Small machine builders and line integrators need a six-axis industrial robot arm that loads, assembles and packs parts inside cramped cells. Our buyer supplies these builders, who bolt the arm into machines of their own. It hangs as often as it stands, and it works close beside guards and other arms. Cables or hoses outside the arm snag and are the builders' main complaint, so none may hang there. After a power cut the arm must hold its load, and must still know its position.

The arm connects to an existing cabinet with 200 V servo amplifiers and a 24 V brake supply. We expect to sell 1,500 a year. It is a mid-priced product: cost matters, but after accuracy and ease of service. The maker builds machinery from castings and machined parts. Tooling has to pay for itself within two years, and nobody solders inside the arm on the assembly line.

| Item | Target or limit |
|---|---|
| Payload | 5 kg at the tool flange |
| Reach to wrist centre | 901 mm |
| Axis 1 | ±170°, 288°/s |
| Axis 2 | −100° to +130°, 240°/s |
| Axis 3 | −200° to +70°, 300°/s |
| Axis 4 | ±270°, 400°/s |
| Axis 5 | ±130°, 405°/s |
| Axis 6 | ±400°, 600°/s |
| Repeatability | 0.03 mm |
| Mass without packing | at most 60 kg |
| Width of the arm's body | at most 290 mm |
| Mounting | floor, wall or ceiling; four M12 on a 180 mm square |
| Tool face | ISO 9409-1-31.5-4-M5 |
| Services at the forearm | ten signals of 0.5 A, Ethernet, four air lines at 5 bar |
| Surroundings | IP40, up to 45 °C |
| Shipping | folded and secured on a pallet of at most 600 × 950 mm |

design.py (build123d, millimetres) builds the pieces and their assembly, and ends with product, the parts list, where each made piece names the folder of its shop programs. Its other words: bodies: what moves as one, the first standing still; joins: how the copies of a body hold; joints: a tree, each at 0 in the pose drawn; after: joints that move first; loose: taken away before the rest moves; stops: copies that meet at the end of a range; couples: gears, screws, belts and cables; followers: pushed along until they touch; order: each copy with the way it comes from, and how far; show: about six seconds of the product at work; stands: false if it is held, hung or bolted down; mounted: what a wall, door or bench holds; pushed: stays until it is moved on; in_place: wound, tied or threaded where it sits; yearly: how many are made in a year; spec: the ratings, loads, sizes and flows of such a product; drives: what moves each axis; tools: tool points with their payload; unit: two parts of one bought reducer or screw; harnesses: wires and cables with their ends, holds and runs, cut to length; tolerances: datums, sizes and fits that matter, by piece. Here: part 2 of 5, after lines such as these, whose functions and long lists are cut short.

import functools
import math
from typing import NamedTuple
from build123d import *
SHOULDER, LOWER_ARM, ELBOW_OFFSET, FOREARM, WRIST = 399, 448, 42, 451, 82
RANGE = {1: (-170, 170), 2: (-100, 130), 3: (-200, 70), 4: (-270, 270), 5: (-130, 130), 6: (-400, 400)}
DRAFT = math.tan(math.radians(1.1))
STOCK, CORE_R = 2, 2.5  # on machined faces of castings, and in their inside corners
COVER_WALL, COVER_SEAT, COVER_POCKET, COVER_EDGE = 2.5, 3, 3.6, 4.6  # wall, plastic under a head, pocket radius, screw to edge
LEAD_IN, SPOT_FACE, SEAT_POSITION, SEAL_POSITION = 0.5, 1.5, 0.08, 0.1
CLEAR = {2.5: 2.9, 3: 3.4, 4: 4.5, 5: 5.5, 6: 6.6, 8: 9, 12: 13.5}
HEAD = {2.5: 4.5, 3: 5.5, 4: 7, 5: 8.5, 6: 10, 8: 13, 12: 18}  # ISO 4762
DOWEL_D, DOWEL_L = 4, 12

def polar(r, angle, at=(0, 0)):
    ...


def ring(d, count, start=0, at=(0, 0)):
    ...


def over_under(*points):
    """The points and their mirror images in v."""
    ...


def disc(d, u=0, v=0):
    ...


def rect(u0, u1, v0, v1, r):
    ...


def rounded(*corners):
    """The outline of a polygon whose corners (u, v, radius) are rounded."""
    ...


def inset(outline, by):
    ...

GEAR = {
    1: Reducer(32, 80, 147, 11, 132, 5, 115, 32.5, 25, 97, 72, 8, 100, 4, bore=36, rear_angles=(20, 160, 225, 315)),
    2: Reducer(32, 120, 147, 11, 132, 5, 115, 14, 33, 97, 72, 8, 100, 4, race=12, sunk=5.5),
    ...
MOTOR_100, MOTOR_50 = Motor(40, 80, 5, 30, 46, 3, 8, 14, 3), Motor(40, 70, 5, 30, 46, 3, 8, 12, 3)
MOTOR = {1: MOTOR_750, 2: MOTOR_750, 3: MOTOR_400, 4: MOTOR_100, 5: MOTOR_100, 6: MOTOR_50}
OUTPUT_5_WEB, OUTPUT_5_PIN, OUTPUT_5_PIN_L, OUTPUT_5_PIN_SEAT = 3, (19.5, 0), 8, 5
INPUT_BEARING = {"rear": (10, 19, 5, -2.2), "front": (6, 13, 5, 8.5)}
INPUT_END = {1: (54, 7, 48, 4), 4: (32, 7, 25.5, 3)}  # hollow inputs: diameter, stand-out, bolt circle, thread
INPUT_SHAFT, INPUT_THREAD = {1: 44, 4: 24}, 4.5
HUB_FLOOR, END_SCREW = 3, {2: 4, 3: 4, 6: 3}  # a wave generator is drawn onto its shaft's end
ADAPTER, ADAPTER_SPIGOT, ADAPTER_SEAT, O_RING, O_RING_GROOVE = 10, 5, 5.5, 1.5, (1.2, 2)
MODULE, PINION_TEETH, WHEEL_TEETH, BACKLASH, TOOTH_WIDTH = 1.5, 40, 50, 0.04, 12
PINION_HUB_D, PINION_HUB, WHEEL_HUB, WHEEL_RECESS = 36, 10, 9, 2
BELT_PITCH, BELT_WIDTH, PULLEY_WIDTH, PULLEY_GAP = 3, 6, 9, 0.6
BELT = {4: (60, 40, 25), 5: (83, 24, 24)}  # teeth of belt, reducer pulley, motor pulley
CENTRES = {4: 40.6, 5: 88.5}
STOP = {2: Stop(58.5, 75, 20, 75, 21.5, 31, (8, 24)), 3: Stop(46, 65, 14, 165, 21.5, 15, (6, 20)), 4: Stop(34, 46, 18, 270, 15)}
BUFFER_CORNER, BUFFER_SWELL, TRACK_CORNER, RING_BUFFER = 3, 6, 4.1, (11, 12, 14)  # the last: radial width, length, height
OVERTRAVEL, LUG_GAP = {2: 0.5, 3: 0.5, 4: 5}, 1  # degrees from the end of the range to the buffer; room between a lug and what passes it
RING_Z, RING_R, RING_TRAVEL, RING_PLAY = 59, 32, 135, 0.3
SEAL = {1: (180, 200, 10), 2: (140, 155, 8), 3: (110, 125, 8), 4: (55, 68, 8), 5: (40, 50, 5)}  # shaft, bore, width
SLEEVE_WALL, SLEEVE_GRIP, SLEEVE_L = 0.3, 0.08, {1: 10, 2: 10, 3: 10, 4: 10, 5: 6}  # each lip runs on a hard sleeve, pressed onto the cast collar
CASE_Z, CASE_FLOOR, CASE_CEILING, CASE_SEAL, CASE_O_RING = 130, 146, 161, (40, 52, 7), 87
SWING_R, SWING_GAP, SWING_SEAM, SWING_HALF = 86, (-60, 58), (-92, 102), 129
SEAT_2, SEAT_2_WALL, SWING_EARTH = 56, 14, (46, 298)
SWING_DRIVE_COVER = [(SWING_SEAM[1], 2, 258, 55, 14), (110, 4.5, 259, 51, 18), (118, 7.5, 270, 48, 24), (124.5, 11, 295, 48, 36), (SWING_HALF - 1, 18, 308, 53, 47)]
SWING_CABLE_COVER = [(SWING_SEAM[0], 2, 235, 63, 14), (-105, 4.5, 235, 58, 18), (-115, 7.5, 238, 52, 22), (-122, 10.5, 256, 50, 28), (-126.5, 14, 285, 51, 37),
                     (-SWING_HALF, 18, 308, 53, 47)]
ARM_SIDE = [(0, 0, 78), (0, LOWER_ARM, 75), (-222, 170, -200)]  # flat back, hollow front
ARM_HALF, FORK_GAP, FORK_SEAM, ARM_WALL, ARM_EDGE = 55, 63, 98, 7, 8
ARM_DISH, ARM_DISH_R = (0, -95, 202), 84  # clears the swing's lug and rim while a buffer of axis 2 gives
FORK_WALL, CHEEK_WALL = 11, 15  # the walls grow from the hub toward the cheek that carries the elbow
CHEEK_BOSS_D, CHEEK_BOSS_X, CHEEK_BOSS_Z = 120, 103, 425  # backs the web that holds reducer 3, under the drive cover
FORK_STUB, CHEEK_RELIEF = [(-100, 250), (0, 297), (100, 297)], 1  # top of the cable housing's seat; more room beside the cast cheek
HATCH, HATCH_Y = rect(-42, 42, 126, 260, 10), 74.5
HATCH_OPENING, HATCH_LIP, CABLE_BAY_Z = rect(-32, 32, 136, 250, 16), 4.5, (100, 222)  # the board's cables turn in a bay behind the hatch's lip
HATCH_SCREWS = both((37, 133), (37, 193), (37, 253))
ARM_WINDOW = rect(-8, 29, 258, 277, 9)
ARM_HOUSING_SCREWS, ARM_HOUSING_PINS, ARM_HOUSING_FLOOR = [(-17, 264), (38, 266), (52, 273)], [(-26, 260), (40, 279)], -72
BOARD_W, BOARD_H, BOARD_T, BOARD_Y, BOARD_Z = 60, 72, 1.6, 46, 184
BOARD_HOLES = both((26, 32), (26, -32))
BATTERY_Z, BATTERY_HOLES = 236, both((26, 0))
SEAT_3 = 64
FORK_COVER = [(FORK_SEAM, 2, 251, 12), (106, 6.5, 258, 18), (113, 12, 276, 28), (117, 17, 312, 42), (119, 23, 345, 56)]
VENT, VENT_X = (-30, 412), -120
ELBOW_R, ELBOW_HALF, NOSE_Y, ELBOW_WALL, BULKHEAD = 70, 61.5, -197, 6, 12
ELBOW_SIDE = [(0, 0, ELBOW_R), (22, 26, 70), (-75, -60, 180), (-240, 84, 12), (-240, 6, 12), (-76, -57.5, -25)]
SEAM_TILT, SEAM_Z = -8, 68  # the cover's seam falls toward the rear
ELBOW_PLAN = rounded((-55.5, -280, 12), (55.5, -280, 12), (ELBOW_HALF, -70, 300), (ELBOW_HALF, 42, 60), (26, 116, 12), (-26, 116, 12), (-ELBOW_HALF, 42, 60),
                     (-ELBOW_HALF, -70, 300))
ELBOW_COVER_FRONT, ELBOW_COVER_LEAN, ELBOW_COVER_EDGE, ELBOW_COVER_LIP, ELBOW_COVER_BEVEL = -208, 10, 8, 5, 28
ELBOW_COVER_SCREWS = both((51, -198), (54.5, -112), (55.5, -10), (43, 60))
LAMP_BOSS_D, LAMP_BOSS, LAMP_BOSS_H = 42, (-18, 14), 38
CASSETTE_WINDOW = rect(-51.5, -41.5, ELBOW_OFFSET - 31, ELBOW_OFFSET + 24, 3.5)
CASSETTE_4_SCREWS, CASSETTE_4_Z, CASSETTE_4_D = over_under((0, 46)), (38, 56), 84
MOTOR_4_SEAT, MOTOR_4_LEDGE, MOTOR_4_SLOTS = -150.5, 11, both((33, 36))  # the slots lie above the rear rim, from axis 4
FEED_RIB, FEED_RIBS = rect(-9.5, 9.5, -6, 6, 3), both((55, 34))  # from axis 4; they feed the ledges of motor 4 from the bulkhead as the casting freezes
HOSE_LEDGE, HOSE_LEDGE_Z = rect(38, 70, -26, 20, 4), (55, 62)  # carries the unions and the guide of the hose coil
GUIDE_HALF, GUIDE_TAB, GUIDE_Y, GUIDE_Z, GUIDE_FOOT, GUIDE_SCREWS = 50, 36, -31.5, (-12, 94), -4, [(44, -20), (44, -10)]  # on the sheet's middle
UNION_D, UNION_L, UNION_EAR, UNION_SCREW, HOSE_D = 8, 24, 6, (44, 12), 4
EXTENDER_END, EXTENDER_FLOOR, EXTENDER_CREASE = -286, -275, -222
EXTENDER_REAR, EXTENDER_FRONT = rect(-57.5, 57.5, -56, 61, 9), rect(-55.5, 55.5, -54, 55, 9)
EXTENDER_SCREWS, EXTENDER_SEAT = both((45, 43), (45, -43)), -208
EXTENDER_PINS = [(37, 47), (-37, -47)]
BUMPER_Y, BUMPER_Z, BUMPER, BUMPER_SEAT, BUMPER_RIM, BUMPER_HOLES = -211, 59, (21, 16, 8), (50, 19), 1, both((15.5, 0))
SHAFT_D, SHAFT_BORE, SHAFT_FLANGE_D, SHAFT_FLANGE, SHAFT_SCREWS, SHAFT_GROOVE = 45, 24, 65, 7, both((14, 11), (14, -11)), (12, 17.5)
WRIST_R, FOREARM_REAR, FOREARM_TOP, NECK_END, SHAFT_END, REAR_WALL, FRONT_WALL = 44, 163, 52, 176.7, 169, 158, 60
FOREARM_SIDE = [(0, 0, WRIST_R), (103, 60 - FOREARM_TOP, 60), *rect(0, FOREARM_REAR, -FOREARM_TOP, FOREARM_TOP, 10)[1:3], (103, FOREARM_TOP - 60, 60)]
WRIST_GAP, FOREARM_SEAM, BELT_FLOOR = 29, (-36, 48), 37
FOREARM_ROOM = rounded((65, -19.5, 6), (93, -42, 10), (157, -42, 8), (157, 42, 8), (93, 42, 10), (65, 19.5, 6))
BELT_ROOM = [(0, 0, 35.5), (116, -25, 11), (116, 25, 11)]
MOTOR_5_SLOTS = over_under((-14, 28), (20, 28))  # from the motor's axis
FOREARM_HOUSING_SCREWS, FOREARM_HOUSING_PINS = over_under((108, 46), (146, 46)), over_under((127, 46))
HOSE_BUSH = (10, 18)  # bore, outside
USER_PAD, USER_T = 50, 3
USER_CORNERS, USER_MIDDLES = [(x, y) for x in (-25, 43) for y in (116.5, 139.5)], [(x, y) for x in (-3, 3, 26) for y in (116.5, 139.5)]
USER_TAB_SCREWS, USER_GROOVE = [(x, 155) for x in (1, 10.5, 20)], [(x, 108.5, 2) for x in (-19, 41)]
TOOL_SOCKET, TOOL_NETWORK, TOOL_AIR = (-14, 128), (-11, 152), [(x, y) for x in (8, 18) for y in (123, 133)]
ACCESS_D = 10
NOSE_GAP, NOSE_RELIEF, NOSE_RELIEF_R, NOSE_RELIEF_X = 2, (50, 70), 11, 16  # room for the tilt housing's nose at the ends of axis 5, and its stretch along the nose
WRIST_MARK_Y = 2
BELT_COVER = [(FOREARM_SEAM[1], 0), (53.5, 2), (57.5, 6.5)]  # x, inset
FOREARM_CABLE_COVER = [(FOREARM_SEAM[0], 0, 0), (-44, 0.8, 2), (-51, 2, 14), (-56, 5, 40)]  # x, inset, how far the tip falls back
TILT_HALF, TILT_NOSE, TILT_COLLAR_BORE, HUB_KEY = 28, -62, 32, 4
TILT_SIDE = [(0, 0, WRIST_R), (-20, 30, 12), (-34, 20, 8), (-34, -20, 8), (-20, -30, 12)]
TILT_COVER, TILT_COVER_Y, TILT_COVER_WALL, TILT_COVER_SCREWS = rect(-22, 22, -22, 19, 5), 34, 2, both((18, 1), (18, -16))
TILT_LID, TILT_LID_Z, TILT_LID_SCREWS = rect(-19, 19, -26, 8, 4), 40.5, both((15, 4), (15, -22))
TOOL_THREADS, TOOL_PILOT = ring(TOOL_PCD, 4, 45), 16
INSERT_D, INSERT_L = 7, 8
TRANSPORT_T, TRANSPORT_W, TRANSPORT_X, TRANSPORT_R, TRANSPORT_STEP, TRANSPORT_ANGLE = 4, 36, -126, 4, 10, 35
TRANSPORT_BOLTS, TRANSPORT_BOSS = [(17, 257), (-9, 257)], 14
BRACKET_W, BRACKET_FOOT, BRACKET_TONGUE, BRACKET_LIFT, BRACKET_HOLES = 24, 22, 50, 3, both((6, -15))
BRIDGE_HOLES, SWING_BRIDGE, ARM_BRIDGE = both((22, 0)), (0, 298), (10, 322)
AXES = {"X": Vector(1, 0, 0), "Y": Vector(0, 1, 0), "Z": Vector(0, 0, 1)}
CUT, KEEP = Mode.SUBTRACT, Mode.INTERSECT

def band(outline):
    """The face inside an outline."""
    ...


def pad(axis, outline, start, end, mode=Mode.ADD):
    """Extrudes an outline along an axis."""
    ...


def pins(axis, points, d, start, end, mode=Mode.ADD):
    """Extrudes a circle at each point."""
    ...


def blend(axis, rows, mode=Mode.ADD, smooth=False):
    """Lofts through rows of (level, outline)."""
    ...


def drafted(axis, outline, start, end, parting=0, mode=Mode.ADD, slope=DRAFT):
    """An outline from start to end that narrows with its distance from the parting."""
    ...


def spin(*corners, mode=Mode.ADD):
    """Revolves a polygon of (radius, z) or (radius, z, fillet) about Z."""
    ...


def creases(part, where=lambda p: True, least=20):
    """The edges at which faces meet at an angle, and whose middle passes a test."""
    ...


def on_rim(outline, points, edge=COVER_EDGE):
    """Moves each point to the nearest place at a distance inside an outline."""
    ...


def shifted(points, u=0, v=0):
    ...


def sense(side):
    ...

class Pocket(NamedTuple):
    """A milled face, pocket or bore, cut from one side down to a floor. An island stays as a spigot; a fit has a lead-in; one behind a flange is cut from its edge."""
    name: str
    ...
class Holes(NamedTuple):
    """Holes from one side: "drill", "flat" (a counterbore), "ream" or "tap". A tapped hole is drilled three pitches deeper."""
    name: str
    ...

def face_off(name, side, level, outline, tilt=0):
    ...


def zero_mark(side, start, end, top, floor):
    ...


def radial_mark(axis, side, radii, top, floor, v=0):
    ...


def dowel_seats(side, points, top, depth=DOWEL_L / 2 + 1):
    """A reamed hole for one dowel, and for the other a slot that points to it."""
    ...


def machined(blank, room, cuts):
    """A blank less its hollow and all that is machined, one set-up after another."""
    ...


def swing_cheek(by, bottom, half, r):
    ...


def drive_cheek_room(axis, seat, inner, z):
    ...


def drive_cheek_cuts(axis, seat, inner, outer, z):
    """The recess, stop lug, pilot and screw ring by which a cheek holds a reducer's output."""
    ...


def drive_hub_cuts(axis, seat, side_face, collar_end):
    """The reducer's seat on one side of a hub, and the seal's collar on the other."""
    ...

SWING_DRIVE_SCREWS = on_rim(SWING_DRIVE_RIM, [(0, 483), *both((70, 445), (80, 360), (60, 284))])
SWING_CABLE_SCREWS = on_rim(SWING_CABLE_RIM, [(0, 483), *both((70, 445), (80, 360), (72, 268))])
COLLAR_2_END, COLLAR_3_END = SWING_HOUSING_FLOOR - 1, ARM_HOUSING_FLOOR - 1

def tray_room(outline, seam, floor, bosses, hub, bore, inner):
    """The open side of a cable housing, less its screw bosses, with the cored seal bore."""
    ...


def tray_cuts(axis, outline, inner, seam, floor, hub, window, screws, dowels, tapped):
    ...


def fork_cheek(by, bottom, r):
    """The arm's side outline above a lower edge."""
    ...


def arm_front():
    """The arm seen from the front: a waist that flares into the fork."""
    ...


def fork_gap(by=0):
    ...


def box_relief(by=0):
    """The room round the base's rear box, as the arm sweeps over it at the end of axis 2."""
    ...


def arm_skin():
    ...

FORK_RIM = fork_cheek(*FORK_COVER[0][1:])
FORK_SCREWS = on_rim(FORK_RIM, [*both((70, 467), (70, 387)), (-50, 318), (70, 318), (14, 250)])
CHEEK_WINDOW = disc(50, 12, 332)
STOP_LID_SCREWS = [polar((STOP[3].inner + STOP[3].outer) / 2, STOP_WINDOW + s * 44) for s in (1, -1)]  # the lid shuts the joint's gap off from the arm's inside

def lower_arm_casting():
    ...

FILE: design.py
@functools.cache
def lower_arm_room():
    side = [(y, z, r - wall) for (y, z, r), wall in zip(ARM_SIDE, (ARM_WALL, CHEEK_WALL, ARM_WALL))]
    left = -ARM_HALF + ARM_WALL + 0.5
    with BuildPart() as room:
        drafted("X", side, left, FORK_SEAM - ARM_WALL)
        pad("Y", shifted(inset(arm_front(), ARM_WALL), v=FORK_WALL - ARM_WALL), -100, 100, KEEP)
        fillet(creases(room.part), CORE_R)
        fork_gap(FORK_WALL)
        add(box_relief(ARM_WALL), mode=CUT)
        pad("X", rect(-100, 100, 369, 560, 1), 0, 110, CUT)
        pad("X", disc(GEAR[2].od + 1), SEAT_2 - SEAT_2_WALL, SEAT_2, CUT)
        with Locations(ARM_DISH):
            Sphere(ARM_DISH_R + ARM_WALL, mode=CUT)
        pins("X", FORK_SCREWS[4:], 13, FORK_SEAM - 14, 110, CUT)
        for x, z in shifted(BOARD_HOLES, v=BOARD_Z) + shifted(BATTERY_HOLES, v=BATTERY_Z):  # ledges for board and battery
            pad("X", rect(BOARD_Y - 10, BOARD_Y, z - 5.5, z + 5.5, 2), math.copysign(abs(x) - 4.5, x), math.copysign(80, x), CUT)
        pad("Y", HATCH_OPENING, BOARD_Y + 8, 90)
        pad("Z", rect(left, 0, BOARD_Y + 8, HATCH_Y - HATCH_LIP, CORE_R), *CABLE_BAY_Z)
        pad("Y", inset(HATCH, -1), HATCH_Y, 90)
        pad("X", ARM_WINDOW, -75, -30)
        pad("X", CHEEK_WINDOW, 80, 110)
        pad("X", disc(SEAL[2][0] - 12), -82, -30)
        pad("X", disc(GEAR[2].body - 2 * STOCK), 30, 82)
        drive_cheek_room(3, SEAT_3, FORK_GAP, LOWER_ARM)
    return room.part


LOWER_ARM_CUTS = [
    face_off("cheek boss", "+X", CHEEK_BOSS_X, disc(CHEEK_BOSS_D + 10, 0, CHEEK_BOSS_Z)),
    face_off("foot of the cover seat", "+X", FORK_SEAM, rect(-65, 85, 243, 350, 5)),
    Pocket("cover seat", "+X", disc(CHEEK_BOSS_D + 100, 0, CHEEK_BOSS_Z), CHEEK_BOSS_X, FORK_SEAM, island=CHEEK_BOSS_D),
    Holes("cover and lid screws", "+X", FORK_SCREWS + shifted(STOP_LID_SCREWS, v=LOWER_ARM), 3, FORK_SEAM, 6, "tap"),
    *drive_hub_cuts(2, SEAT_2, -ARM_HALF - 0.5, COLLAR_2_END),
    *drive_cheek_cuts(3, SEAT_3, FORK_GAP, CHEEK_BOSS_X, LOWER_ARM),
    radial_mark(2, "+X", (SWING_R, SWING_R + 8), ARM_HALF + 1, ARM_HALF - 1.5),
    radial_mark(3, "-X", (74, 78), FORK_GAP, FORK_GAP + 7, LOWER_ARM),
    face_off("cable housing seat", "-X", -FORK_GAP, rect(-60, 85, 210, FORK_STUB[1][1] + 5, 5)),
    Holes("cable housing screws", "-X", ARM_HOUSING_SCREWS, 4, -FORK_GAP, 9, "tap"),
    Holes("cable housing pins", "-X", ARM_HOUSING_PINS, DOWEL_D, -FORK_GAP, DOWEL_L / 2, "ream"),
    Holes("hatch screws", "+Y", HATCH_SCREWS, 3, HATCH_Y, 12, "tap"),
    Holes("board and battery screws", "+Y", shifted(BOARD_HOLES, v=BOARD_Z) + shifted(BATTERY_HOLES, v=BATTERY_Z), 3, BOARD_Y, 6, "tap"),
]


def make_lower_arm():
    return machined(lower_arm_casting(), lower_arm_room(), LOWER_ARM_CUTS)


@functools.cache
def arm_cable_housing_casting():
    with BuildPart() as housing:
        add(arm_skin())
        pad("Y", rect(-FORK_SEAM - STOCK, -FORK_GAP + STOCK, 100, 560, 1), -100, 100, KEEP)
    return housing.part


@functools.cache
def arm_cable_housing_room():
    bosses = FORK_SCREWS + shifted(BRIDGE_HOLES, *ARM_BRIDGE)
    return tray_room(inset(FORK_RIM, 4.5), -FORK_SEAM, ARM_HOUSING_FLOOR, bosses, LOWER_ARM, SEAL[3][0], -FORK_GAP)


ARM_CABLE_HOUSING_CUTS = tray_cuts(3, FORK_RIM, -FORK_GAP, -FORK_SEAM, ARM_HOUSING_FLOOR, LOWER_ARM, ARM_WINDOW, ARM_HOUSING_SCREWS,
                                   ARM_HOUSING_PINS, FORK_SCREWS + shifted(BRIDGE_HOLES, *ARM_BRIDGE))


def make_arm_cable_housing():
    return machined(arm_cable_housing_casting(), arm_cable_housing_room(), ARM_CABLE_HOUSING_CUTS)


# ================================================================ elbow housing and extender
SEAM = Rot(SEAM_TILT, 0, 0) * Pos(0, 0, SEAM_Z)  # the elbow cover's frame


def under_seam(outline, top, mode=KEEP):
    extrude(SEAM * Pos(0, 0, top) * band(outline), -300, dir=Plane(SEAM).z_dir, mode=mode)


@functools.cache
def elbow_housing_casting():
    with BuildPart() as housing:
        drafted("X", inset(ELBOW_SIDE, -0.5), -70, 70)
        under_seam(ELBOW_PLAN, 80)
        fillet(creases(housing.part), 4)
        under_seam(rect(-90, 90, -300, 150, 1), STOCK)
        pad("X", rect(NOSE_Y - STOCK, 150, -100, 150, 1), -90, 90, KEEP)
        drafted("X", disc(GEAR[3].od + 1), ELBOW_HALF - 8, SEAT_3 + STOCK, ELBOW_HALF - 8)
        drafted("X", disc(SEAL[3][0] + 2 * STOCK + 1), -ELBOW_HALF + 8, COLLAR_3_END - STOCK, -ELBOW_HALF + 8)
    return housing.part


@functools.cache
def elbow_housing_room():
    with BuildPart() as room:
        pad("X", inset(ELBOW_SIDE, ELBOW_WALL), -70, 70)
        under_seam(inset(ELBOW_PLAN, ELBOW_WALL), 80)
        pad("X", rect(NOSE_Y + BULKHEAD, 150, -100, 150, 1), -90, 90, KEEP)
        for x, z in shifted(FEED_RIBS, v=ELBOW_OFFSET):
            pad("Y", shifted(FEED_RIB, x, z), NOSE_Y, MOTOR_4_SEAT - MOTOR_4_LEDGE / 2, CUT)
        fillet(creases(room.part), CORE_R)
        under_seam(rect(-90, 90, -300, 150, 1), 8)
        for u, v in ELBOW_COVER_SCREWS:
            extrude(SEAM * Pos(0, 0, -13) * band([(u, v, 5), (u + math.copysign(8, u), v, 7)]), 30, dir=Plane(SEAM).z_dir, mode=CUT)
        for x, z in shifted(MOTOR_4_SLOTS, v=ELBOW_OFFSET):  # ledges for the plate of motor 4
            pad("Y", [(x, z, 8), (2 * x, z, 9)], MOTOR_4_SEAT - MOTOR_4_LEDGE, MOTOR_4_SEAT + STOCK, CUT)
        pad("Z", HOSE_LEDGE, *HOSE_LEDGE_Z, CUT)
        pad("X", disc(SEAL[3][0] - 8), -85, -30)
        pad("X", disc(GEAR[3].body - 2 * STOCK), 30, 81)
    return room.part


ELBOW_HOUSING_CUTS = [
    *drive_hub_cuts(3, SEAT_3, -ELBOW_HALF - 0.3, COLLAR_3_END),
    radial_mark(3, "+X", (63, 74), ELBOW_HALF, ELBOW_HALF - 10),
    face_off("nose", "-Y", NOSE_Y, rect(-62, 62, -22, 105, 5)),
    Pocket("reducer bore", "-Y", disc(GEAR[4].body, 0, ELBOW_OFFSET), NOSE_Y, NOSE_Y + BULKHEAD + 1, fit=True),
    Pocket("cassette window", "-Y", CASSETTE_WINDOW, NOSE_Y, NOSE_Y + BULKHEAD + 1),
    Holes("reducer and cassette screws", "-Y", shifted(GEAR[4].holes + CASSETTE_4_SCREWS, v=ELBOW_OFFSET), 3, NOSE_Y, 13, "tap"),
    Holes("extender screws", "-Y", shifted(EXTENDER_SCREWS, v=ELBOW_OFFSET), 5, NOSE_Y, 14, "tap"),
    Holes("extender pins", "-Y", shifted(EXTENDER_PINS, v=ELBOW_OFFSET), DOWEL_D, NOSE_Y, DOWEL_L / 2, "ream"),
    Pocket("motor plate seat", "+Z", rect(-47, 47, MOTOR_4_SEAT, MOTOR_4_SEAT + 14, 5.1), ELBOW_OFFSET + 48, ELBOW_OFFSET + 26),
    Holes("motor plate screws", "+Y", shifted(MOTOR_4_SLOTS, v=ELBOW_OFFSET), 4, MOTOR_4_SEAT, MOTOR_4_LEDGE + 2, "tap"),
    Holes("guide and union screws", "+Z", [*GUIDE_SCREWS, UNION_SCREW], 3, HOSE_LEDGE_Z[1], 8.5, "tap"),
    face_off("cover seat", "+Z", SEAM_Z, rect(-66, 66, -220, 100, 5), SEAM_TILT),
    Holes("cover screws", "+Z", ELBOW_COVER_SCREWS, 3, SEAM_Z, 6, "tap", SEAM_TILT),
]


def make_elbow_housing():
    return machined(elbow_housing_casting(), elbow_housing_room(), ELBOW_HOUSING_CUTS)


@functools.cache
def extender_casting():
    rear, front = NOSE_Y + STOCK, EXTENDER_END - STOCK
    with BuildPart() as mound:  # round the bumper's seat; it runs on to the die's parting
        length, width = (size / 2 + BUMPER_RIM for size in BUMPER_SEAT)
        crown = rect(-length, length, BUMPER_Y - width, rear + 2 * width, width)
        blend("Z", [(BUMPER_Z - 1, inset(crown, -7)), (BUMPER_Z + 4, crown)])
        drafted("Y", rect(-50, 50, 50, BUMPER_Z + USER_T + 0.5, 2), rear, front, rear, KEEP)
    with BuildPart() as extender:
        blend("Y", [(rear, EXTENDER_REAR), (EXTENDER_CREASE, inset(EXTENDER_REAR, DRAFT * (rear - EXTENDER_CREASE))), (front, EXTENDER_FRONT)])
        rib = rounded((-54, 50, 2.5), (-26, 50, 2.5), (-37, 60.5, 3), (-43, 60.5, 3))  # ends in the calibration seat of axis 4
        drafted("Y", rib, rear, front, rear)
        add(mound.part)
    return extender.part


@functools.cache
def extender_room():
    with BuildPart() as room:
        mouth = NOSE_Y + STOCK + 1
        drafted("Y", rect(-52, 52, -52, 52, 10), mouth, EXTENDER_FLOOR, mouth, slope=1.5 * DRAFT)
        fillet(room.edges().group_by(Axis.Y)[0], CORE_R)
        for x, z in EXTENDER_SCREWS:
            drafted("Y", disc(31, x + math.copysign(2, x), z + math.copysign(3, z)), mouth + 1, EXTENDER_FLOOR - 1, EXTENDER_FLOOR - 1, CUT)
        for x, _ in BUMPER_HOLES:  # ribs that keep the equipment threads blind
            drafted("Y", disc(14, x, 51.5), mouth + 1, EXTENDER_FLOOR - 1, EXTENDER_FLOOR - 1, CUT)
        stop = STOP[4]
        flank = [(*polar(u, stop.ends[1] + RING_TRAVEL, polar(RING_BUFFER[1], stop.ends[1] + RING_TRAVEL + 90)), 1.5) for u in (RING_R, 58)]
        drafted("Y", rounded(*flank, *[(-x, z, r) for x, z, r in flank[::-1]]), NOSE_Y - RING_Z - LUG_GAP, EXTENDER_FLOOR - 1, EXTENDER_FLOOR - 1, CUT)  # stop lug
        drafted("Y", disc(SEAL[4][0]), EXTENDER_FLOOR + 1, EXTENDER_END - STOCK, EXTENDER_FLOOR + 1, slope=2 * DRAFT)
    return room.part

EXTENDER_CUTS = [
    face_off("rear face", "+Y", NOSE_Y, inset(EXTENDER_REAR, -6)),
    Holes("screws", "+Y", EXTENDER_SCREWS, CLEAR[5], NOSE_Y, 13),
    *dowel_seats("+Y", EXTENDER_PINS, NOSE_Y),
    face_off("front face", "-Y", EXTENDER_END, inset(EXTENDER_REAR, -6)),
    Pocket("seal seat", "-Y", disc(SEAL[4][1]), EXTENDER_END, EXTENDER_END + SEAL[4][2] + 1, fit=True),
    Pocket("neck clearance", "-Y", disc(SEAL[4][0] + 4), EXTENDER_END + SEAL[4][2] + 1, EXTENDER_FLOOR + 0.5),
    Holes("plug seats", "-Y", EXTENDER_SCREWS, 13, EXTENDER_END, 1, "flat"),
    Holes("screw wells", "-Y", EXTENDER_SCREWS, ACCESS_D, EXTENDER_END, EXTENDER_SEAT - EXTENDER_END, "flat"),
    Pocket("bumper seat", "+Z", [(x, BUMPER_Y, BUMPER_SEAT[1] / 2 + 0.5) for x, _ in BUMPER_HOLES], BUMPER_Z + 4, BUMPER_Z),
    Pocket("calibration seat", "+Z", rect(-48, -31, EXTENDER_END - 6, EXTENDER_END + 4, 2.1), 61, 56),
    zero_mark("+Z", (0, EXTENDER_END - 3), (0, EXTENDER_END + 1), 57, 52),
    Holes("equipment threads", "+Z", shifted(BUMPER_HOLES, v=BUMPER_Y), 5, BUMPER_Z, 8, "tap"),
    Holes("bumper screw", "+Z", [(0, BUMPER_Y)], 3, BUMPER_Z, 10, "tap"),
]


def make_extender():
    return machined(extender_casting(), extender_room(), EXTENDER_CUTS)


# ================================================================ forearm
BELT_RIM, FOREARM_CABLE_RIM = inset(FOREARM_SIDE, 1), inset(FOREARM_SIDE, 0.8)
BELT_COVER_SCREWS = on_rim(BELT_RIM, over_under((153, 52), (76, 52), (-34, 28)), 3.8)
FOREARM_CABLE_SCREWS = on_rim(FOREARM_CABLE_RIM, over_under((154, 52), (76, 52), (-34, 28)))
SCOOP_START, SCOOP_BOSS, SCOOP_BOSS_Z, SCOOP_RIB_END = 16, (6, 84), 44, (31, 79)


@functools.cache
def wrist_relief():
    """The gap for the tilt housing, and the scoops into which its nose swings."""
    with BuildPart() as relief:
        drafted("X", rect(-70, FRONT_WALL + 1, -70, 70, 4), -40, WRIST_GAP - STOCK, -40)
        for s in (1, -1):
            blend("Z", [(s * 20, rounded((-40, SCOOP_START, 2), (WRIST_GAP - 4, SCOOP_START, 8), (WRIST_GAP - 4, FRONT_WALL - 2, 8), (-40, FRONT_WALL, 2))),
                        (s * 55, rounded((-40, SCOOP_START, 2), (WRIST_GAP + 11, SCOOP_START, 16), (WRIST_GAP + 11, 101, 48), (-40, 104, 2)))])
    return relief.part


@functools.cache
def forearm_casting():
    with BuildPart() as forearm:
        drafted("X", FOREARM_SIDE, -WRIST_GAP - STOCK, FOREARM_SEAM[1] + STOCK)
        add(wrist_relief(), mode=CUT)
        pad("Y", disc(SEAL[4][0] + 2 * STOCK), FOREARM_REAR - 4, NECK_END + STOCK)
        blend("Z", [(30, disc(15, *SCOOP_BOSS)), (SCOOP_BOSS_Z, disc(10, *SCOOP_BOSS))])
        blend("Z", [(z, [(*SCOOP_BOSS, r + 1), (*SCOOP_RIB_END, r)]) for z, r in ((30, 5), (SCOOP_BOSS_Z - 2, 2.5))])
    return forearm.part


@functools.cache
def forearm_room():
    with BuildPart() as room:
        pad("X", FOREARM_ROOM, -WRIST_GAP - 8, WRIST_GAP)
        fillet(room.edges().group_by(Axis.X)[-1], CORE_R)
        drafted("X", inset(BELT_ROOM, STOCK), BELT_FLOOR + STOCK, FOREARM_SEAM[1] + 8, FOREARM_SEAM[1] + 8)
        pad("X", disc(36, CENTRES[5], 0), 0, BELT_FLOOR + 5)
    return room.part


def nose_relief(angle):
    """A milled flat on a scoop's edge, parallel to the tilt housing's nose at an end of axis 5."""
    beside = polar(GEAR[6].od / 2 + NOSE_GAP - NOSE_RELIEF_R, 180 + angle + math.copysign(90, angle))
    return Pocket("nose relief", "-X", [(*polar(along, 180 + angle, beside), NOSE_RELIEF_R) for along in NOSE_RELIEF], -WRIST_GAP, NOSE_RELIEF_X)


FOREARM_CUTS = [
    face_off("cable housing seat", "-X", -WRIST_GAP, rect(50, 182, -58, 58, 5)),
    Pocket("inside of the cheek", "-X", rect(-WRIST_R - 2, FRONT_WALL - 2, -WRIST_R - 4, WRIST_R + 4, 11), WRIST_GAP - 2 * STOCK - 1, WRIST_GAP),
    *[nose_relief(angle) for angle in RANGE[5]],
    Holes("cable housing screws", "-X", FOREARM_HOUSING_SCREWS, 3, -WRIST_GAP, 6, "tap"),
    Holes("cable housing pins", "-X", FOREARM_HOUSING_PINS, DOWEL_D, -WRIST_GAP, DOWEL_L / 2, "ream"),
    face_off("cover seat", "+X", FOREARM_SEAM[1], inset(FOREARM_SIDE, -5)),
    Pocket("belt room", "+X", BELT_ROOM, FOREARM_SEAM[1], BELT_FLOOR),
    Pocket("reducer bore", "+X", disc(GEAR[5].body), BELT_FLOOR, WRIST_GAP - 0.3, fit=True),
    Pocket("motor window", "+X", shifted(rect(-21.5, 25, -21, 21, 6), CENTRES[5]), BELT_FLOOR, WRIST_GAP - 1),
    Holes("reducer and motor plate screws", "+X", GEAR[5].holes + shifted(MOTOR_5_SLOTS, CENTRES[5]), 3, BELT_FLOOR, 9, "tap"),
    Holes("cover screws", "+X", BELT_COVER_SCREWS, 3, FOREARM_SEAM[1], 6, "tap"),
    face_off("neck end", "+Y", NECK_END, disc(70)),
    Pocket("seal neck", "+Y", disc(SEAL[4][0] + 26), NECK_END, FOREARM_REAR + 0.3, island=SEAL[4][0]),
    Pocket("shaft pilot", "+Y", disc(SHAFT_D), NECK_END, SHAFT_END, fit=True),
    Pocket("hose way", "+Y", disc(HOSE_BUSH[1]), SHAFT_END, REAR_WALL - 2),
    Pocket("circuit way", "+Y", rect(-23.5, -11.5, -6.5, 6.5, 3.1), NECK_END, REAR_WALL - 2),
    Holes("shaft screws", "+Y", SHAFT_SCREWS, CLEAR[5], SHAFT_END, 13),
    Holes("plug seats", "-Y", SHAFT_SCREWS, 13, FRONT_WALL - 2, 3, "flat"),
    Holes("driver ways and screw seats", "-Y", SHAFT_SCREWS, ACCESS_D, FRONT_WALL - 2, REAR_WALL - FRONT_WALL + 2, "flat"),
    Pocket("user plate seat", "+Z", rect(-40, 60, 103, 168, 9), FOREARM_TOP + 1, USER_PAD),
    Pocket("air port window", "+Z", rect(-17, 30, 114, 142, 5), USER_PAD, 41),
    Pocket("socket window", "+Z", disc(19, *TOOL_SOCKET), USER_PAD, 41),
    zero_mark("+Z", (0, FOREARM_REAR - 0.5), (0, FOREARM_REAR + 3), FOREARM_TOP, USER_PAD - 4),
    zero_mark("+Z", (WRIST_GAP - 3, WRIST_MARK_Y), (WRIST_GAP + 2, WRIST_MARK_Y), WRIST_R + 2, WRIST_R - 2),
    Holes("network socket", "+Z", [TOOL_NETWORK], 10, USER_PAD, 15, "flat"),
    Holes("user plate screws", "+Z", USER_CORNERS + USER_TAB_SCREWS, 2.5, USER_PAD, 9, "tap"),
    Holes("calibration thread", "+Z", [SCOOP_BOSS], 4, SCOOP_BOSS_Z, 4, "tap"),
]


def make_forearm():
    return machined(forearm_casting(), forearm_room(), FOREARM_CUTS)


CASSETTE_5_SCREWS, SEAL_5_X = over_under((22, 24)), -WRIST_GAP - 1


@functools.cache
def forearm_cable_housing_casting():
    with BuildPart() as housing:
        drafted("X", FOREARM_CABLE_RIM, FOREARM_SEAM[0] - 1, -WRIST_GAP + 1, FOREARM_SEAM[0] - 1, slope=2 * DRAFT)
        for s in (1, -1):  # clears the ring of reducer 6
            blend("X", [(-WRIST_GAP + 2, disc(108, 42, s * 82)), (-WRIST_GAP - 5, disc(74, 42, s * 82))], CUT)
    return housing.part


@functools.cache
def forearm_cable_housing_room():
    with BuildPart() as room:
        for outline in (inset(FOREARM_ROOM, 0.5), disc(SEAL[5][0] + 1)):
            drafted("X", outline, FOREARM_SEAM[0] - 2, -WRIST_GAP + 1, FOREARM_SEAM[0] - 2, slope=2 * DRAFT)
    return room.part


FOREARM_CABLE_HOUSING_CUTS = [
    face_off("inner face", "+X", -WRIST_GAP, inset(FOREARM_SIDE, -5)),
    face_off("cover seat", "-X", FOREARM_SEAM[0], inset(FOREARM_SIDE, -5)),
    Pocket("seal seat", "-X", disc(SEAL[5][1]), FOREARM_SEAM[0], SEAL_5_X, fit=True),
    Pocket("collar clearance", "-X", disc(SEAL[5][0] + 4), SEAL_5_X, -WRIST_GAP + 0.5),
    *dowel_seats("-X", FOREARM_HOUSING_PINS, FOREARM_SEAM[0], 7.5),
    Holes("screws", "-X", FOREARM_HOUSING_SCREWS, CLEAR[3], FOREARM_SEAM[0], 7.5),
    Holes("screw heads", "-X", FOREARM_HOUSING_SCREWS, 6, FOREARM_SEAM[0], 3.5, "flat"),
    Holes("cover and cassette screws", "-X", FOREARM_CABLE_SCREWS + CASSETTE_5_SCREWS, 3, FOREARM_SEAM[0], 9.5, "tap"),
]


def make_forearm_cable_housing():
    return machined(forearm_cable_housing_casting(), forearm_cable_housing_room(), FOREARM_CABLE_HOUSING_CUTS)


# ================================================================ tilt housing
OUTPUT_5 = BELT_FLOOR + GEAR[5].flange - GEAR[5].out_z
COLLAR_5_END = FOREARM_SEAM[0] + 0.5
MARK_TILT, MARK = -43, (16, 0)  # the calibration seat on the barrel


@functools.cache
def tilt_housing_casting():
    with BuildPart() as nose:
        pad("Y", disc(GEAR[6].od), TILT_NOSE - STOCK, -25)
        pad("Y", rect(-TILT_HALF - STOCK - 0.3, TILT_HALF + STOCK + 0.3, -40, 40, 1), TILT_NOSE - 5, 0, KEEP)
    with BuildPart() as housing:
        drafted("X", TILT_SIDE, -TILT_HALF - STOCK, TILT_HALF + STOCK)
        fillet(creases(housing.part), 5)
        add(nose.part)
        drafted("X", disc(SEAL[5][0] + 2 * STOCK), -TILT_HALF + 2, COLLAR_5_END - STOCK, -TILT_HALF + 2)
    return housing.part


@functools.cache
def tilt_housing_room():
    with BuildPart() as room:
        pad("X", rounded((-34, -22, 6), (-21, -34, 6), (12, -35, 6), (27, -22, 6), (27, 22, 6), (12, 35, 6), (-27, 35, 6), (-34, 22, 6)), -24.5, 21.5)
        fillet(creases(room.part), CORE_R)
        pad("Y", disc(GEAR[6].body - 2 * STOCK), TILT_NOSE - 10, -30)
        pad("X", disc(TILT_COLLAR_BORE - 2 * STOCK), COLLAR_5_END - 10, -20)
    return room.part


TILT_HOUSING_CUTS = [
    face_off("drive side", "+X", TILT_HALF, rect(TILT_NOSE - 6, 50, -50, 50, 5)),
    Pocket("output pilot", "+X", disc(GEAR[5].out_d), TILT_HALF, OUTPUT_5, fit=True),
    Holes("output screws", "+X", GEAR[5].out_holes, CLEAR[GEAR[5].out_screw], OUTPUT_5, 6),
    Holes("pin", "+X", [OUTPUT_5_PIN], DOWEL_D, OUTPUT_5, OUTPUT_5_PIN_L / 2, "ream"),  # only the drill goes through; its step stops the dowel
    face_off("collar end", "-X", COLLAR_5_END, disc(54)),
    Pocket("cable side and seal collar", "-X", disc(14 - 2 * TILT_NOSE), COLLAR_5_END, -TILT_HALF, island=SEAL[5][0]),
    Pocket("cassette seat", "-X", disc(TILT_COLLAR_BORE), COLLAR_5_END, -23, fit=True),
    Pocket("cassette keyway", "-X", [(0, z - TILT_COLLAR_BORE / 2, HUB_KEY / 2 + 0.05) for z in (0.5, 3)], COLLAR_5_END, -TILT_HALF - 1),
    Pocket("screw seat", "-X", disc(TILT_COLLAR_BORE - 0.4), 20, OUTPUT_5 - OUTPUT_5_WEB),  # the button heads stay 0.8 clear of motor 6
    face_off("nose", "-Y", TILT_NOSE, disc(72)),
    Pocket("reducer bore", "-Y", disc(GEAR[6].body), TILT_NOSE, -28, fit=True),
    Holes("reducer screws", "-Y", GEAR[6].holes, 2.5, TILT_NOSE, 6, "tap"),
    Pocket("cover seat", "+Y", inset(TILT_COVER, -0.4), WRIST_R + 1, TILT_COVER_Y),
    Pocket("rear opening", "+Y", rect(-14, 14, -18, 15, 5), TILT_COVER_Y, 26),
    Holes("cover screws", "+Y", TILT_COVER_SCREWS, 2.5, TILT_COVER_Y, 8, "tap"),
    Pocket("lid seat", "+Z", inset(TILT_LID, -0.4), WRIST_R + 1, TILT_LID_Z),
    Pocket("plug opening", "+Z", rect(-11, 11, -23, 6, 5), TILT_LID_Z, 34),
    Holes("lid screws", "+Z", TILT_LID_SCREWS, 2.5, TILT_LID_Z, 7, "tap"),
    Holes("zero mark", "+Z", [(22, WRIST_MARK_Y)], 2, WRIST_R, 1.5),
    zero_mark("+Z", (0, TILT_NOSE - 3), (0, TILT_NOSE + 3), GEAR[6].od / 2 + 1, GEAR[6].od / 2 - 1.5),
    Pocket("calibration seat", "+Z", disc(18, *MARK), WRIST_R + 1, WRIST_R - 2.5, tilt=MARK_TILT),
    Pocket("calibration boss", "+Z", disc(18, *MARK), WRIST_R - 2.5, WRIST_R - 3.5, island=9, tilt=MARK_TILT),
    Holes("calibration thread", "+Z", [MARK], 4, WRIST_R - 2.5, 3, "tap", MARK_TILT),
]


def make_tilt_housing():
    return machined(tilt_housing_casting(), tilt_housing_room(), TILT_HOUSING_CUTS)


# ================================================================ moulded covers
class Shell(NamedTuple):
    """A moulded cover as its outer body and the room inside, with the side it is lifted to and the level of its rim."""
    outer: Part
    room: Part
    side: str
    seam: float


def pocketed(outer, room, side, seam, rim, screws, radius=COVER_POCKET, hole=CLEAR[3]):
    """Sinks a pocket for each screw into a cover's edge, and walls it inside."""
    axis, up = side[1], sense(side)
    slots = [[(u, v, radius), (u + 3 * (eu - u), v + 3 * (ev - v), radius + 1)] for (u, v), (eu, ev) in zip(screws, on_rim(rim, screws, 0))]
    seat, top = seam + up * COVER_SEAT, seam + up * 55
    with BuildPart() as body:
        add(outer)
        add([drafted(axis, slot, seat, top, seat, Mode.PRIVATE, -DRAFT) for slot in slots], mode=CUT)
    with BuildPart() as hollow:
        add(room)
        add([drafted(axis, inset(slot, -2.4), seam - 2 * up, top, seam - 2 * up, Mode.PRIVATE, -DRAFT) for slot in slots], mode=CUT)
        pins(axis, screws, hole, seam - up, seat)
    return Shell(body.part, hollow.part, side, seam)


def side_cover(rows, screws, radius=COVER_POCKET):
    """A cover lofted through contour lines (x, outline) from its rim to its crown."""
    (seam, rim), up = rows[0], math.copysign(1, rows[0][0])
    with BuildPart() as outer:
        blend("X", rows, smooth=True)
    with BuildPart() as room:
        blend("X", [(seam - up, inset(rim, COVER_WALL))] + [(x - up * COVER_WALL, inset(line, 0.75 * COVER_WALL)) for x, line in rows[1:]], smooth=True)
    return pocketed(outer.part, room.part, "+X" if up > 0 else "-X", seam, rim, screws, radius)


def with_boss(shell, points, d, inner, outer, bore=0):
    """Adds a boss along X round one point or two to a cover on the -X side."""
    outline = [(*p, d / 2) for p in points]
    with BuildPart() as body:
        add(shell.outer)
        drafted("X", outline, inner, outer, inner)
    with BuildPart() as room:
        add(shell.room)
        drafted("X", inset(outline, -0.5), inner, outer - 5, outer - 5, CUT)
        if bore:
            pins("X", points, bore, inner + 1, outer)
    return shell._replace(outer=body.part, room=room.part)


def moulded(shell):
    with BuildPart() as cover:
        add(shell.outer)
        add(shell.room, mode=CUT)
    return cover.part


def swing_drive_cover_shell():
    return side_cover([(x, swing_cheek(*row)) for x, *row in SWING_DRIVE_COVER], SWING_DRIVE_SCREWS)


def swing_cable_cover_shell():
    """This cover is a die casting, as it holds the transport bracket."""
    shell = side_cover([(x, swing_cheek(*row)) for x, *row in SWING_CABLE_COVER], SWING_CABLE_SCREWS)
    inner = TRANSPORT_X + TRANSPORT_BOSS
    for bolt in TRANSPORT_BOLTS:
        shell = with_boss(shell, [bolt], TRANSPORT_BOSS - 1, inner, TRANSPORT_X)
    with BuildPart() as room:
        add(shell.room)
        for u, v in TRANSPORT_BOLTS:
            drafted("X", [(u, v, 2.4)], inner + 1, TRANSPORT_X + COVER_WALL, inner + 1, slope=3 * DRAFT)  # cored for the tap drill
    return shell._replace(room=room.part)


SWING_CABLE_COVER_CUTS = [Holes("transport bracket screws", "-X", TRANSPORT_BOLTS, 6, TRANSPORT_X, TRANSPORT_BOSS + 2, "tap")]


def arm_drive_cover_shell():
    return side_cover([(x, fork_cheek(*row)) for x, *row in FORK_COVER], FORK_SCREWS)


def arm_cable_cover_shell():
    shell = side_cover([(-x, fork_cheek(*row)) for x, *row in FORK_COVER], FORK_SCREWS)
    return with_boss(shell, [VENT], 12, VENT_X + INSERT_L, VENT_X, INSERT_D)


def belt_cover_shell():
    return side_cover([(x, inset(BELT_RIM, by)) for x, by in BELT_COVER], BELT_COVER_SCREWS, 3.2)


def forearm_cable_cover_shell():
    rows = [(x, inset([(tip, 0, WRIST_R - 0.8), *FOREARM_CABLE_RIM[1:]], by)) for x, by, tip in FOREARM_CABLE_COVER]
    shell = side_cover(rows, FOREARM_CABLE_SCREWS, 5)
    with BuildPart() as room:
        add(shell.room)
        fillet(creases(room.part, lambda p: p.X < shell.seam - COVER_SEAT - 0.5, 45), 1)  # where the pockets' walls meet the skin
    return shell._replace(room=room.part)


def elbow_cover_shell():
    bodies = []
    for wall, start in ((0, 0), (COVER_WALL, -1)):
        with BuildPart() as body:
            extrude(SEAM.inverse() * (Plane.YZ * band(inset(ELBOW_SIDE, wall))), 90, both=True)
            lean = math.tan(math.radians(ELBOW_COVER_LEAN))
            blend("Z", [(z, inset(ELBOW_PLAN, wall + z * lean)) for z in (-145, 45)], KEEP)
            fillet(creases(body.part), ELBOW_COVER_EDGE - wall)
            drafted("Z", rect(-90, 90, ELBOW_COVER_FRONT + wall, 150, 5), start, 60, start, KEEP)
            split(bisect_by=Plane(Pos(0, ELBOW_COVER_FRONT, ELBOW_COVER_LIP) * Rot(ELBOW_COVER_BEVEL, 0, 0)).offset(-wall), keep=Keep.BOTTOM)
        bodies.append(body.part)
    crown = Pos(*LAMP_BOSS, LAMP_BOSS_H) * Rot(SEAM_TILT, 0, 0)
    with BuildPart() as outer:
        add(bodies[0])
        loft([crown * Pos(0, 0, z) * band(disc(LAMP_BOSS_D - z / 2)) for z in (-8, 0)])  # seat for a signal lamp
        loft([crown * Pos(0, 0, z) * band(disc(7 + 3 * z)) for z in (-1, 0.5)], mode=CUT)
    with BuildPart() as room:
        add(bodies[1])
        loft([crown * Pos(0, 0, z - COVER_WALL) * band(disc(LAMP_BOSS_D - 4 - z / 2)) for z in (-8, 0)])
    return pocketed(outer.part, room.part, "+Z", 0, ELBOW_PLAN, ELBOW_COVER_SCREWS, hole=3.6)  # ISO 273 coarse, as the cover is long


def tilt_cover_shell():
    bodies = []
    for wall, start in ((0, TILT_COVER_Y), (TILT_COVER_WALL, TILT_COVER_Y - 1)):
        with BuildPart() as body:
            drafted("Y", inset(TILT_COVER, wall), start, WRIST_R + 2, start)
            pad("X", disc(2 * (WRIST_R - wall)), -30, 30, KEEP)
        bodies.append(body.part)
    return pocketed(*bodies, "+Y", TILT_COVER_Y, TILT_COVER, TILT_COVER_SCREWS, 2.6, CLEAR[2.5])


def make_swing_drive_cover():
    return moulded(swing_drive_cover_shell())


def make_swing_cable_cover():
    return machined(moulded(swing_cable_cover_shell()), None, SWING_CABLE_COVER_CUTS)


def make_arm_drive_cover():
    return moulded(arm_drive_cover_shell())


def make_arm_cable_cover():
    return moulded(arm_cable_cover_shell())


def make_elbow_cover():
    return moulded(elbow_cover_shell())


def make_belt_cover():
    return moulded(belt_cover_shell())


def make_forearm_cable_cover():
    return moulded(forearm_cable_cover_shell())


def make_tilt_cover():
    return moulded(tilt_cover_shell())


# ================================================================ bought drives
def motor_face(axis):
    """Where a coaxial motor's flange lies, in its reducer's frame."""
    return -GEAR[axis].depth - (ADAPTER if axis in (2, 3) else 0)


def spline_start(axis):
    return -GEAR[axis].depth + (ADAPTER_SPIGOT + 1 if axis in (2, 3) else 3)


def stop_pin(axis):
    return polar(GEAR[axis].pcd / 2, STOP[axis].middle)


def flange_holes(axis, under_stop):
    """The holes of a reducer's flange that the stop sector covers, or the others."""
    gear, (start, end) = GEAR[axis], STOP[axis].ends
    return [hole for hole, angle in zip(gear.holes, gear.angles) if (start < angle < end) == under_stop]


def reducer_housing(axis):
    """Circular spline and outer ring of the crossed roller bearing."""
    g = GEAR[axis]
    mouth = {1: INPUT_SHAFT[1] + 0.6, 4: INPUT_SHAFT[4] + 0.6, 5: INPUT_BEARING["rear"][1] - 2, 6: MOTOR[6].pilot}.get(axis, g.spline_d)
    with BuildPart() as housing:
        pad("Z", disc(g.body), -g.depth, g.out_z - g.proud)
        pad("Z", disc(g.od), 0, g.flange)
        chamfer([e for k in (0, -1) for e in housing.edges().group_by(Axis.Z)[k]], 0.4)
        pad("Z", disc(g.out_d + 0.6), g.race, g.out_z, CUT)
        pad("Z", disc(g.spline_d), spline_start(axis) - 0.4, g.race, CUT)
        if axis == 5:
            _, d, width, z = INPUT_BEARING["rear"]
            pad("Z", disc(d + 5), -g.depth, z + width)
            pad("Z", disc(d), z, z + width, CUT)
        Hole(mouth / 2)
        with Locations(*g.holes):
            Hole(CLEAR[g.screw] / 2)
        if g.sunk:
            pins("Z", g.holes, HEAD[g.screw] + 0.5, g.flange - g.sunk, g.flange, CUT)
        if axis in (2, 3):
            pins("Z", [stop_pin(axis)], STOP[axis].pin[0], 0, g.flange, CUT)
        if g.rear_angles:
            pins("Z", g.rear_holes, g.rear_screw, -g.depth, -g.depth + 2.5 * g.rear_screw, CUT)
    return housing.part


def reducer_output(axis):
    """Flexspline cup, with the bearing's inner ring as output flange; the fine teeth are left smooth"""
    g = GEAR[axis]
    cup, roof, hole = g.spline_d / 2 - 0.2, g.out_z - g.out_depth - 1, (INPUT_SHAFT[axis] + 0.6 if g.bore else 0 if axis == 5 else TOOL_PILOT) / 2
    with BuildPart() as output:
        spin((cup - 0.8, spline_start(axis)), (cup, spline_start(axis)), (cup, g.race + 0.3), (g.out_d / 2, g.race + 0.3), (g.out_d / 2, g.out_z - 0.3),
             (g.out_d / 2 - 0.3, g.out_z), (hole, g.out_z), (hole, roof), (cup - 0.8, roof))
        pins("Z", g.out_holes, g.out_screw, g.out_z, g.out_z - g.out_depth, CUT)
        if axis == 5:
            _, d, width, z = INPUT_BEARING["front"]
            pad("Z", disc(d), roof, z + width, CUT)
            pad("Z", disc(d - 2), roof, z + width + 0.5, CUT)
            slot = [(*polar(s * LEAD_IN, 0, OUTPUT_5_PIN), DOWEL_D / 2 + 0.01) for s in (1, -1)]  # takes the tilt housing's dowel
            pad("Z", slot, g.out_z, g.out_z - OUTPUT_5_PIN_SEAT, CUT)
    return output.part


def key(motor, start, end, mode=Mode.ADD, play=0):
    extrude(Plane.XY.offset(start) * Pos((motor.key_top + play) / 2, 0) * Face.make_rect(motor.key_top + play, motor.key), end - start, dir=AXES["Z"], mode=mode)


def wave_generator(axis):
    """The cam with its thin ball bearing, on a hollow shaft, a pulley shaft or a hub for the motor."""
    g, motor, start = GEAR[axis], MOTOR[axis], spline_start(axis)
    with BuildPart() as generator:
        pad("Z", disc(g.spline_d - 2.4), start, start + round(g.size / 3))
        spin((0.39 * g.spline_d, start), (0.44 * g.spline_d, start), (0.44 * g.spline_d, start + 2), (0.39 * g.spline_d, start + 2), mode=CUT)
        if g.bore:
            d, out, pcd, thread = INPUT_END[axis]
            pad("Z", disc(INPUT_SHAFT[axis]), -g.depth - out, g.out_z + 1)
            pad("Z", disc(d), -g.depth - out, -g.depth - 0.3)
            pins("Z", ring(pcd, 6), thread, -g.depth - out, -g.depth - out + INPUT_THREAD, CUT)
            Hole(g.bore / 2)
        elif axis == 5:
            (rear, d, width, rear_z), (front, _, _, front_z) = INPUT_BEARING.values()
            pad("Z", disc(d + 6), start, rear_z + width + 0.5, CUT)
            pad("Z", disc(motor.shaft), -g.depth - 10, front_z)
            pad("Z", disc(rear), -g.depth - PULLEY_GAP, rear_z + width)
            pad("Z", disc(rear + 2), rear_z + width, rear_z + width + 1)
            pad("Z", disc(front), front_z, front_z + width)
            key(motor, -g.depth - 9, -g.depth - 1)
        else:
            end = motor_face(axis) + motor.shaft_length
            pad("Z", disc(motor.shaft + 10), start, end + HUB_FLOOR)
            pad("Z", disc(motor.shaft), start, end, CUT)
            key(motor, start, end, CUT, 0.2)
            Hole(CLEAR[END_SCREW[axis]] / 2)
    return generator.part


def input_bearing(which, outer):
    """One ring of a sealed ball bearing, with its half of the balls' track; the balls are left out"""
    bore, d, width, _ = INPUT_BEARING[which]
    pitch = (bore + d) / 2
    return sleeve(pitch + 0.04, d, width) if outer else sleeve(bore, pitch, width)


def bracket_threads(motor):
    return over_under(*shifted(BRACKET_HOLES, v=motor.frame / 2 + BRACKET_LIFT)) if motor.frame > 40 else []


def rotor_outline(motor, gap):
    r, drum = motor.shaft / 2 + gap, motor.frame / 4 + gap
    rear, back, front = -motor.length + 10 - gap, -0.5 * motor.length - gap, -motor.flange - 8 + gap
    return [(0, rear), (r, rear), (r, back), (drum, back), (drum, front), (r, front), (r, motor.shaft_length), (0, motor.shaft_length)]


def motor_housing(motor):
    half = motor.frame / 2
    with BuildPart() as housing:
        pad("Z", rect(-half, half, -half, half, 1), -motor.length, 0)
        pad("Z", disc(motor.pcd + 1.85 * motor.screw), -motor.length, 0, KEEP)
        chamfer(housing.edges().group_by(Axis.Z)[0], 1)
        pins("Z", motor.holes, HEAD[motor.screw] + 2, -motor.length, -motor.flange, CUT)
        pins("Z", motor.holes, CLEAR[motor.screw], -motor.flange, 0, CUT)
        pad("Z", disc(motor.pilot), 0, 3 if motor.frame > 40 else 2.5)
        for (x, _, z), length in zip(motor.sockets, (10, 7)):
            pad("X", rect(-6.5, 6.5, z - length / 2, z + length / 2, 0.5), half - 1, x)
        if bracket_threads(motor):
            pins("Z", bracket_threads(motor), 3, -motor.length, -motor.length + 7, CUT)
        spin(*rotor_outline(motor, 0.3), mode=CUT)
    return housing.part


def motor_rotor(motor, end_thread=0):
    with BuildPart() as rotor:
        spin(*rotor_outline(motor, 0))
        chamfer(rotor.edges().group_by(Axis.Z)[-1], LEAD_IN)
        key(motor, 4, motor.shaft_length - 1)  # DIN 6885
        if end_thread:
            pad("Z", disc(end_thread), motor.shaft_length, motor.shaft_length - 3 * end_thread, CUT)
    return rotor.part


def pitch_radius(teeth):
    return teeth * BELT_PITCH / (2 * math.pi)


def pulley(teeth, hollow=False, flanges=2):
    """A flanged HTD 3M pulley: keyed with a set screw, or screwed to a hollow input."""
    tip = pitch_radius(teeth) - 0.38
    with BuildPart() as wheel:
        with BuildSketch():
            Circle(tip)
            with PolarLocations(tip - 0.3, teeth):
                Circle(0.95, mode=CUT)
        extrude(amount=PULLEY_WIDTH)
        for z in (0, PULLEY_WIDTH - 1)[:flanges]:
            pad("Z", disc(2 * tip + 4), z, z + 1)
        if hollow:
            d, _, pcd, thread = INPUT_END[4]
            Hole(GEAR[4].bore / 2)
            pad("Z", disc(d), 0, 1, CUT)
            pins("Z", ring(pcd, 6), CLEAR[thread], 0, PULLEY_WIDTH, CUT)
        else:
            Hole(MOTOR_100.shaft / 2)
            key(MOTOR_100, 0, PULLEY_WIDTH, CUT, 0.2)
            pad("X", disc(3, 0, PULLEY_WIDTH / 2), 0, tip + 1, CUT)
    return wheel.part

def belt(axis):
    """Round the reducer's pulley at the origin and the motor's along X; teeth are drawn on the free spans"""
    _, big, small = BELT[axis]
    line = [(0, 0, pitch_radius(big)), (CENTRES[axis], 0, pitch_radius(small))]
    with BuildPart() as loop:
        pad("Z", inset(line, -0.8), -BELT_WIDTH / 2, BELT_WIDTH / 2)
        pad("Z", inset(line, 0.38), -BELT_WIDTH / 2, BELT_WIDTH / 2, CUT)
        spans = band(inset(line, 0.6)).edges().filter_by(GeomType.LINE)
        teeth = [span @ (s / span.length) for span in spans for s in range(9, int(span.length) - 7, BELT_PITCH)]
        pins("Z", [(p.X, p.Y) for p in teeth], 1.7, -BELT_WIDTH / 2, BELT_WIDTH / 2)
    return loop.part


def lip_seal(size, sleeve_wall=SLEEVE_WALL):
    r, outer, w = size[0] / 2, size[1] / 2, size[2]
    with BuildPart() as seal:
        spin((r + 1.5, 0), (outer, 0), (outer, w - 0.5), (outer - 0.5, w), (outer - 1.5, w), (outer - 1.5, 1.5), (r + 2.4, 1.5), (r + 2.4, w - 0.5), (r + 1.2, w - 0.5),
             (r + sleeve_wall, 0.65 * w))
    return seal.part


def sleeve(bore, d, length):
    with BuildPart() as tube:
        pad("Z", disc(d), 0, length)
        Hole(bore / 2)
    return tube.part


def wear_sleeve(axis):
    return sleeve(SEAL[axis][0] - SLEEVE_GRIP, SEAL[axis][0] + 2 * SLEEVE_WALL, SLEEVE_L[axis])


def o_ring(bore):
    with BuildPart() as cord:
        Torus((bore + O_RING) / 2, O_RING / 2)
    return cord.part


# ================================================================ turned pieces
def spur_outline(teeth):
    """Involute teeth of 20 degrees, the first one on X."""
    pitch = MODULE * teeth / 2
    base, tip, root = pitch * math.cos(math.radians(20)), pitch + MODULE, pitch - 1.25 * MODULE

    def half_angle(r):
        a = math.acos(min(base / r, 1))
        return math.degrees((math.pi * MODULE / 2 - BACKLASH) / (2 * pitch) + math.tan(math.radians(20)) - math.radians(20) - math.tan(a) + a)

    edges, step = [], 360 / teeth
    for a in (k * step for k in range(teeth)):
        rise, fall = ([polar(r, a + s * half_angle(r)) for r in (root, pitch, tip)] for s in (-1, 1))
        edges += [Edge.make_three_point_arc(*rise), Edge.make_line(rise[2], fall[2]), Edge.make_three_point_arc(*fall[::-1]),
                  Edge.make_line(fall[0], polar(root, a + step - half_angle(root)))]
    return Face(Wire(edges))


WHEEL_BORE, WHEEL_HUB_R, WHEEL_SEAT, PINION_KEY_PLAY = GEAR[1].bore, CASE_SEAL[0] / 2, TOOTH_WIDTH - WHEEL_RECESS, 0.4
WHEEL_TIP, PINION_TIP = (MODULE * (teeth / 2 + 1) for teeth in (WHEEL_TEETH, PINION_TEETH))
WHEEL_PROFILE = ([(WHEEL_HUB_R - 0.8, -WHEEL_HUB), (WHEEL_HUB_R, 2.5 - WHEEL_HUB), (WHEEL_HUB_R, 0), (WHEEL_TIP, 0), (WHEEL_TIP, TOOTH_WIDTH)],
                 [(WHEEL_BORE / 2, -WHEEL_HUB), (WHEEL_BORE / 2, WHEEL_SEAT), (INPUT_END[1][0] / 2, WHEEL_SEAT), (INPUT_END[1][0] / 2, TOOTH_WIDTH - LEAD_IN),
                  (INPUT_END[1][0] / 2 + LEAD_IN, TOOTH_WIDTH)])
PINION_PROFILE = ([(PINION_HUB_D / 2 - LEAD_IN, -PINION_HUB), (PINION_HUB_D / 2, LEAD_IN - PINION_HUB), (PINION_HUB_D / 2, 0), (PINION_TIP, 0),
                   (PINION_TIP, TOOTH_WIDTH)],
                  [(MOTOR[1].shaft / 2 + LEAD_IN, -PINION_HUB), (MOTOR[1].shaft / 2, LEAD_IN - PINION_HUB), (MOTOR[1].shaft / 2, TOOTH_WIDTH)])
WHEEL_SCREWS, WHEEL_SUNK = ring(INPUT_END[1][2], 6), 4
WHEEL_CUTS = [Holes("screws", "-Z", WHEEL_SCREWS, CLEAR[4], 0, WHEEL_SEAT + 0.5), Holes("screw heads", "-Z", WHEEL_SCREWS, HEAD[4] + 0.5, 0, WHEEL_SUNK, "flat")]
PINION_CUTS = [Holes("set screw", "+X", [(0, -PINION_HUB / 2)], 5, PINION_HUB_D / 2, 9, "tap")]


def make_spur_wheel():
    with BuildPart() as wheel:
        extrude(spur_outline(WHEEL_TEETH), TOOTH_WIDTH)
        spin((0, -WHEEL_HUB), *WHEEL_PROFILE[0][:3], (0, 0))
        spin((0, -WHEEL_HUB), *WHEEL_PROFILE[1], (0, TOOTH_WIDTH), mode=CUT)
    return machined(wheel.part, None, WHEEL_CUTS)


def make_spur_pinion():
    with BuildPart() as pinion:
        extrude(spur_outline(PINION_TEETH), TOOTH_WIDTH)
        spin((0, -PINION_HUB), *PINION_PROFILE[0][:3], (0, 0))
        spin((0, -PINION_HUB), *PINION_PROFILE[1], (0, TOOTH_WIDTH), mode=CUT)
        key(MOTOR[1], -PINION_HUB, TOOTH_WIDTH, CUT, PINION_KEY_PLAY)
    return machined(pinion.part, None, PINION_CUTS)


def adapter_profile(axis):
    """Outside and bore, as (radius, z) from the motor's face. The bore's mouth holds the O-ring that the motor presses."""
    depth, width = O_RING_GROOVE
    r, spigot, bore, end = GEAR[axis].body / 2 - 1, GEAR[axis].spline_d / 2 - 0.02, MOTOR[axis].pilot / 2, ADAPTER + ADAPTER_SPIGOT
    return ([(r - LEAD_IN, 0), (r, LEAD_IN), (r, ADAPTER), (spigot, ADAPTER), (spigot, end - LEAD_IN), (spigot - LEAD_IN, end)],
            [(bore + width, 0), (bore + width, depth), (bore + 0.3, depth), (bore, depth + 0.3), (bore, end)])


def adapter_groove(axis):
    """Floor radius, start and end of the O-ring's groove."""
    return GEAR[axis].spline_d / 2 - O_RING_GROOVE[0], ADAPTER + 1, ADAPTER + 1 + O_RING_GROOVE[1]


def adapter_cuts(axis):
    return [Holes("reducer screws", "-Z", GEAR[axis].rear_holes, CLEAR[4], 0, ADAPTER + 0.5),
            Holes("screw heads", "-Z", GEAR[axis].rear_holes, 7.5, 0, ADAPTER - ADAPTER_SEAT, "flat"),
            Holes("motor screws", "-Z", MOTOR[axis].holes, MOTOR[axis].screw, 0, ADAPTER + 2, "tap")]
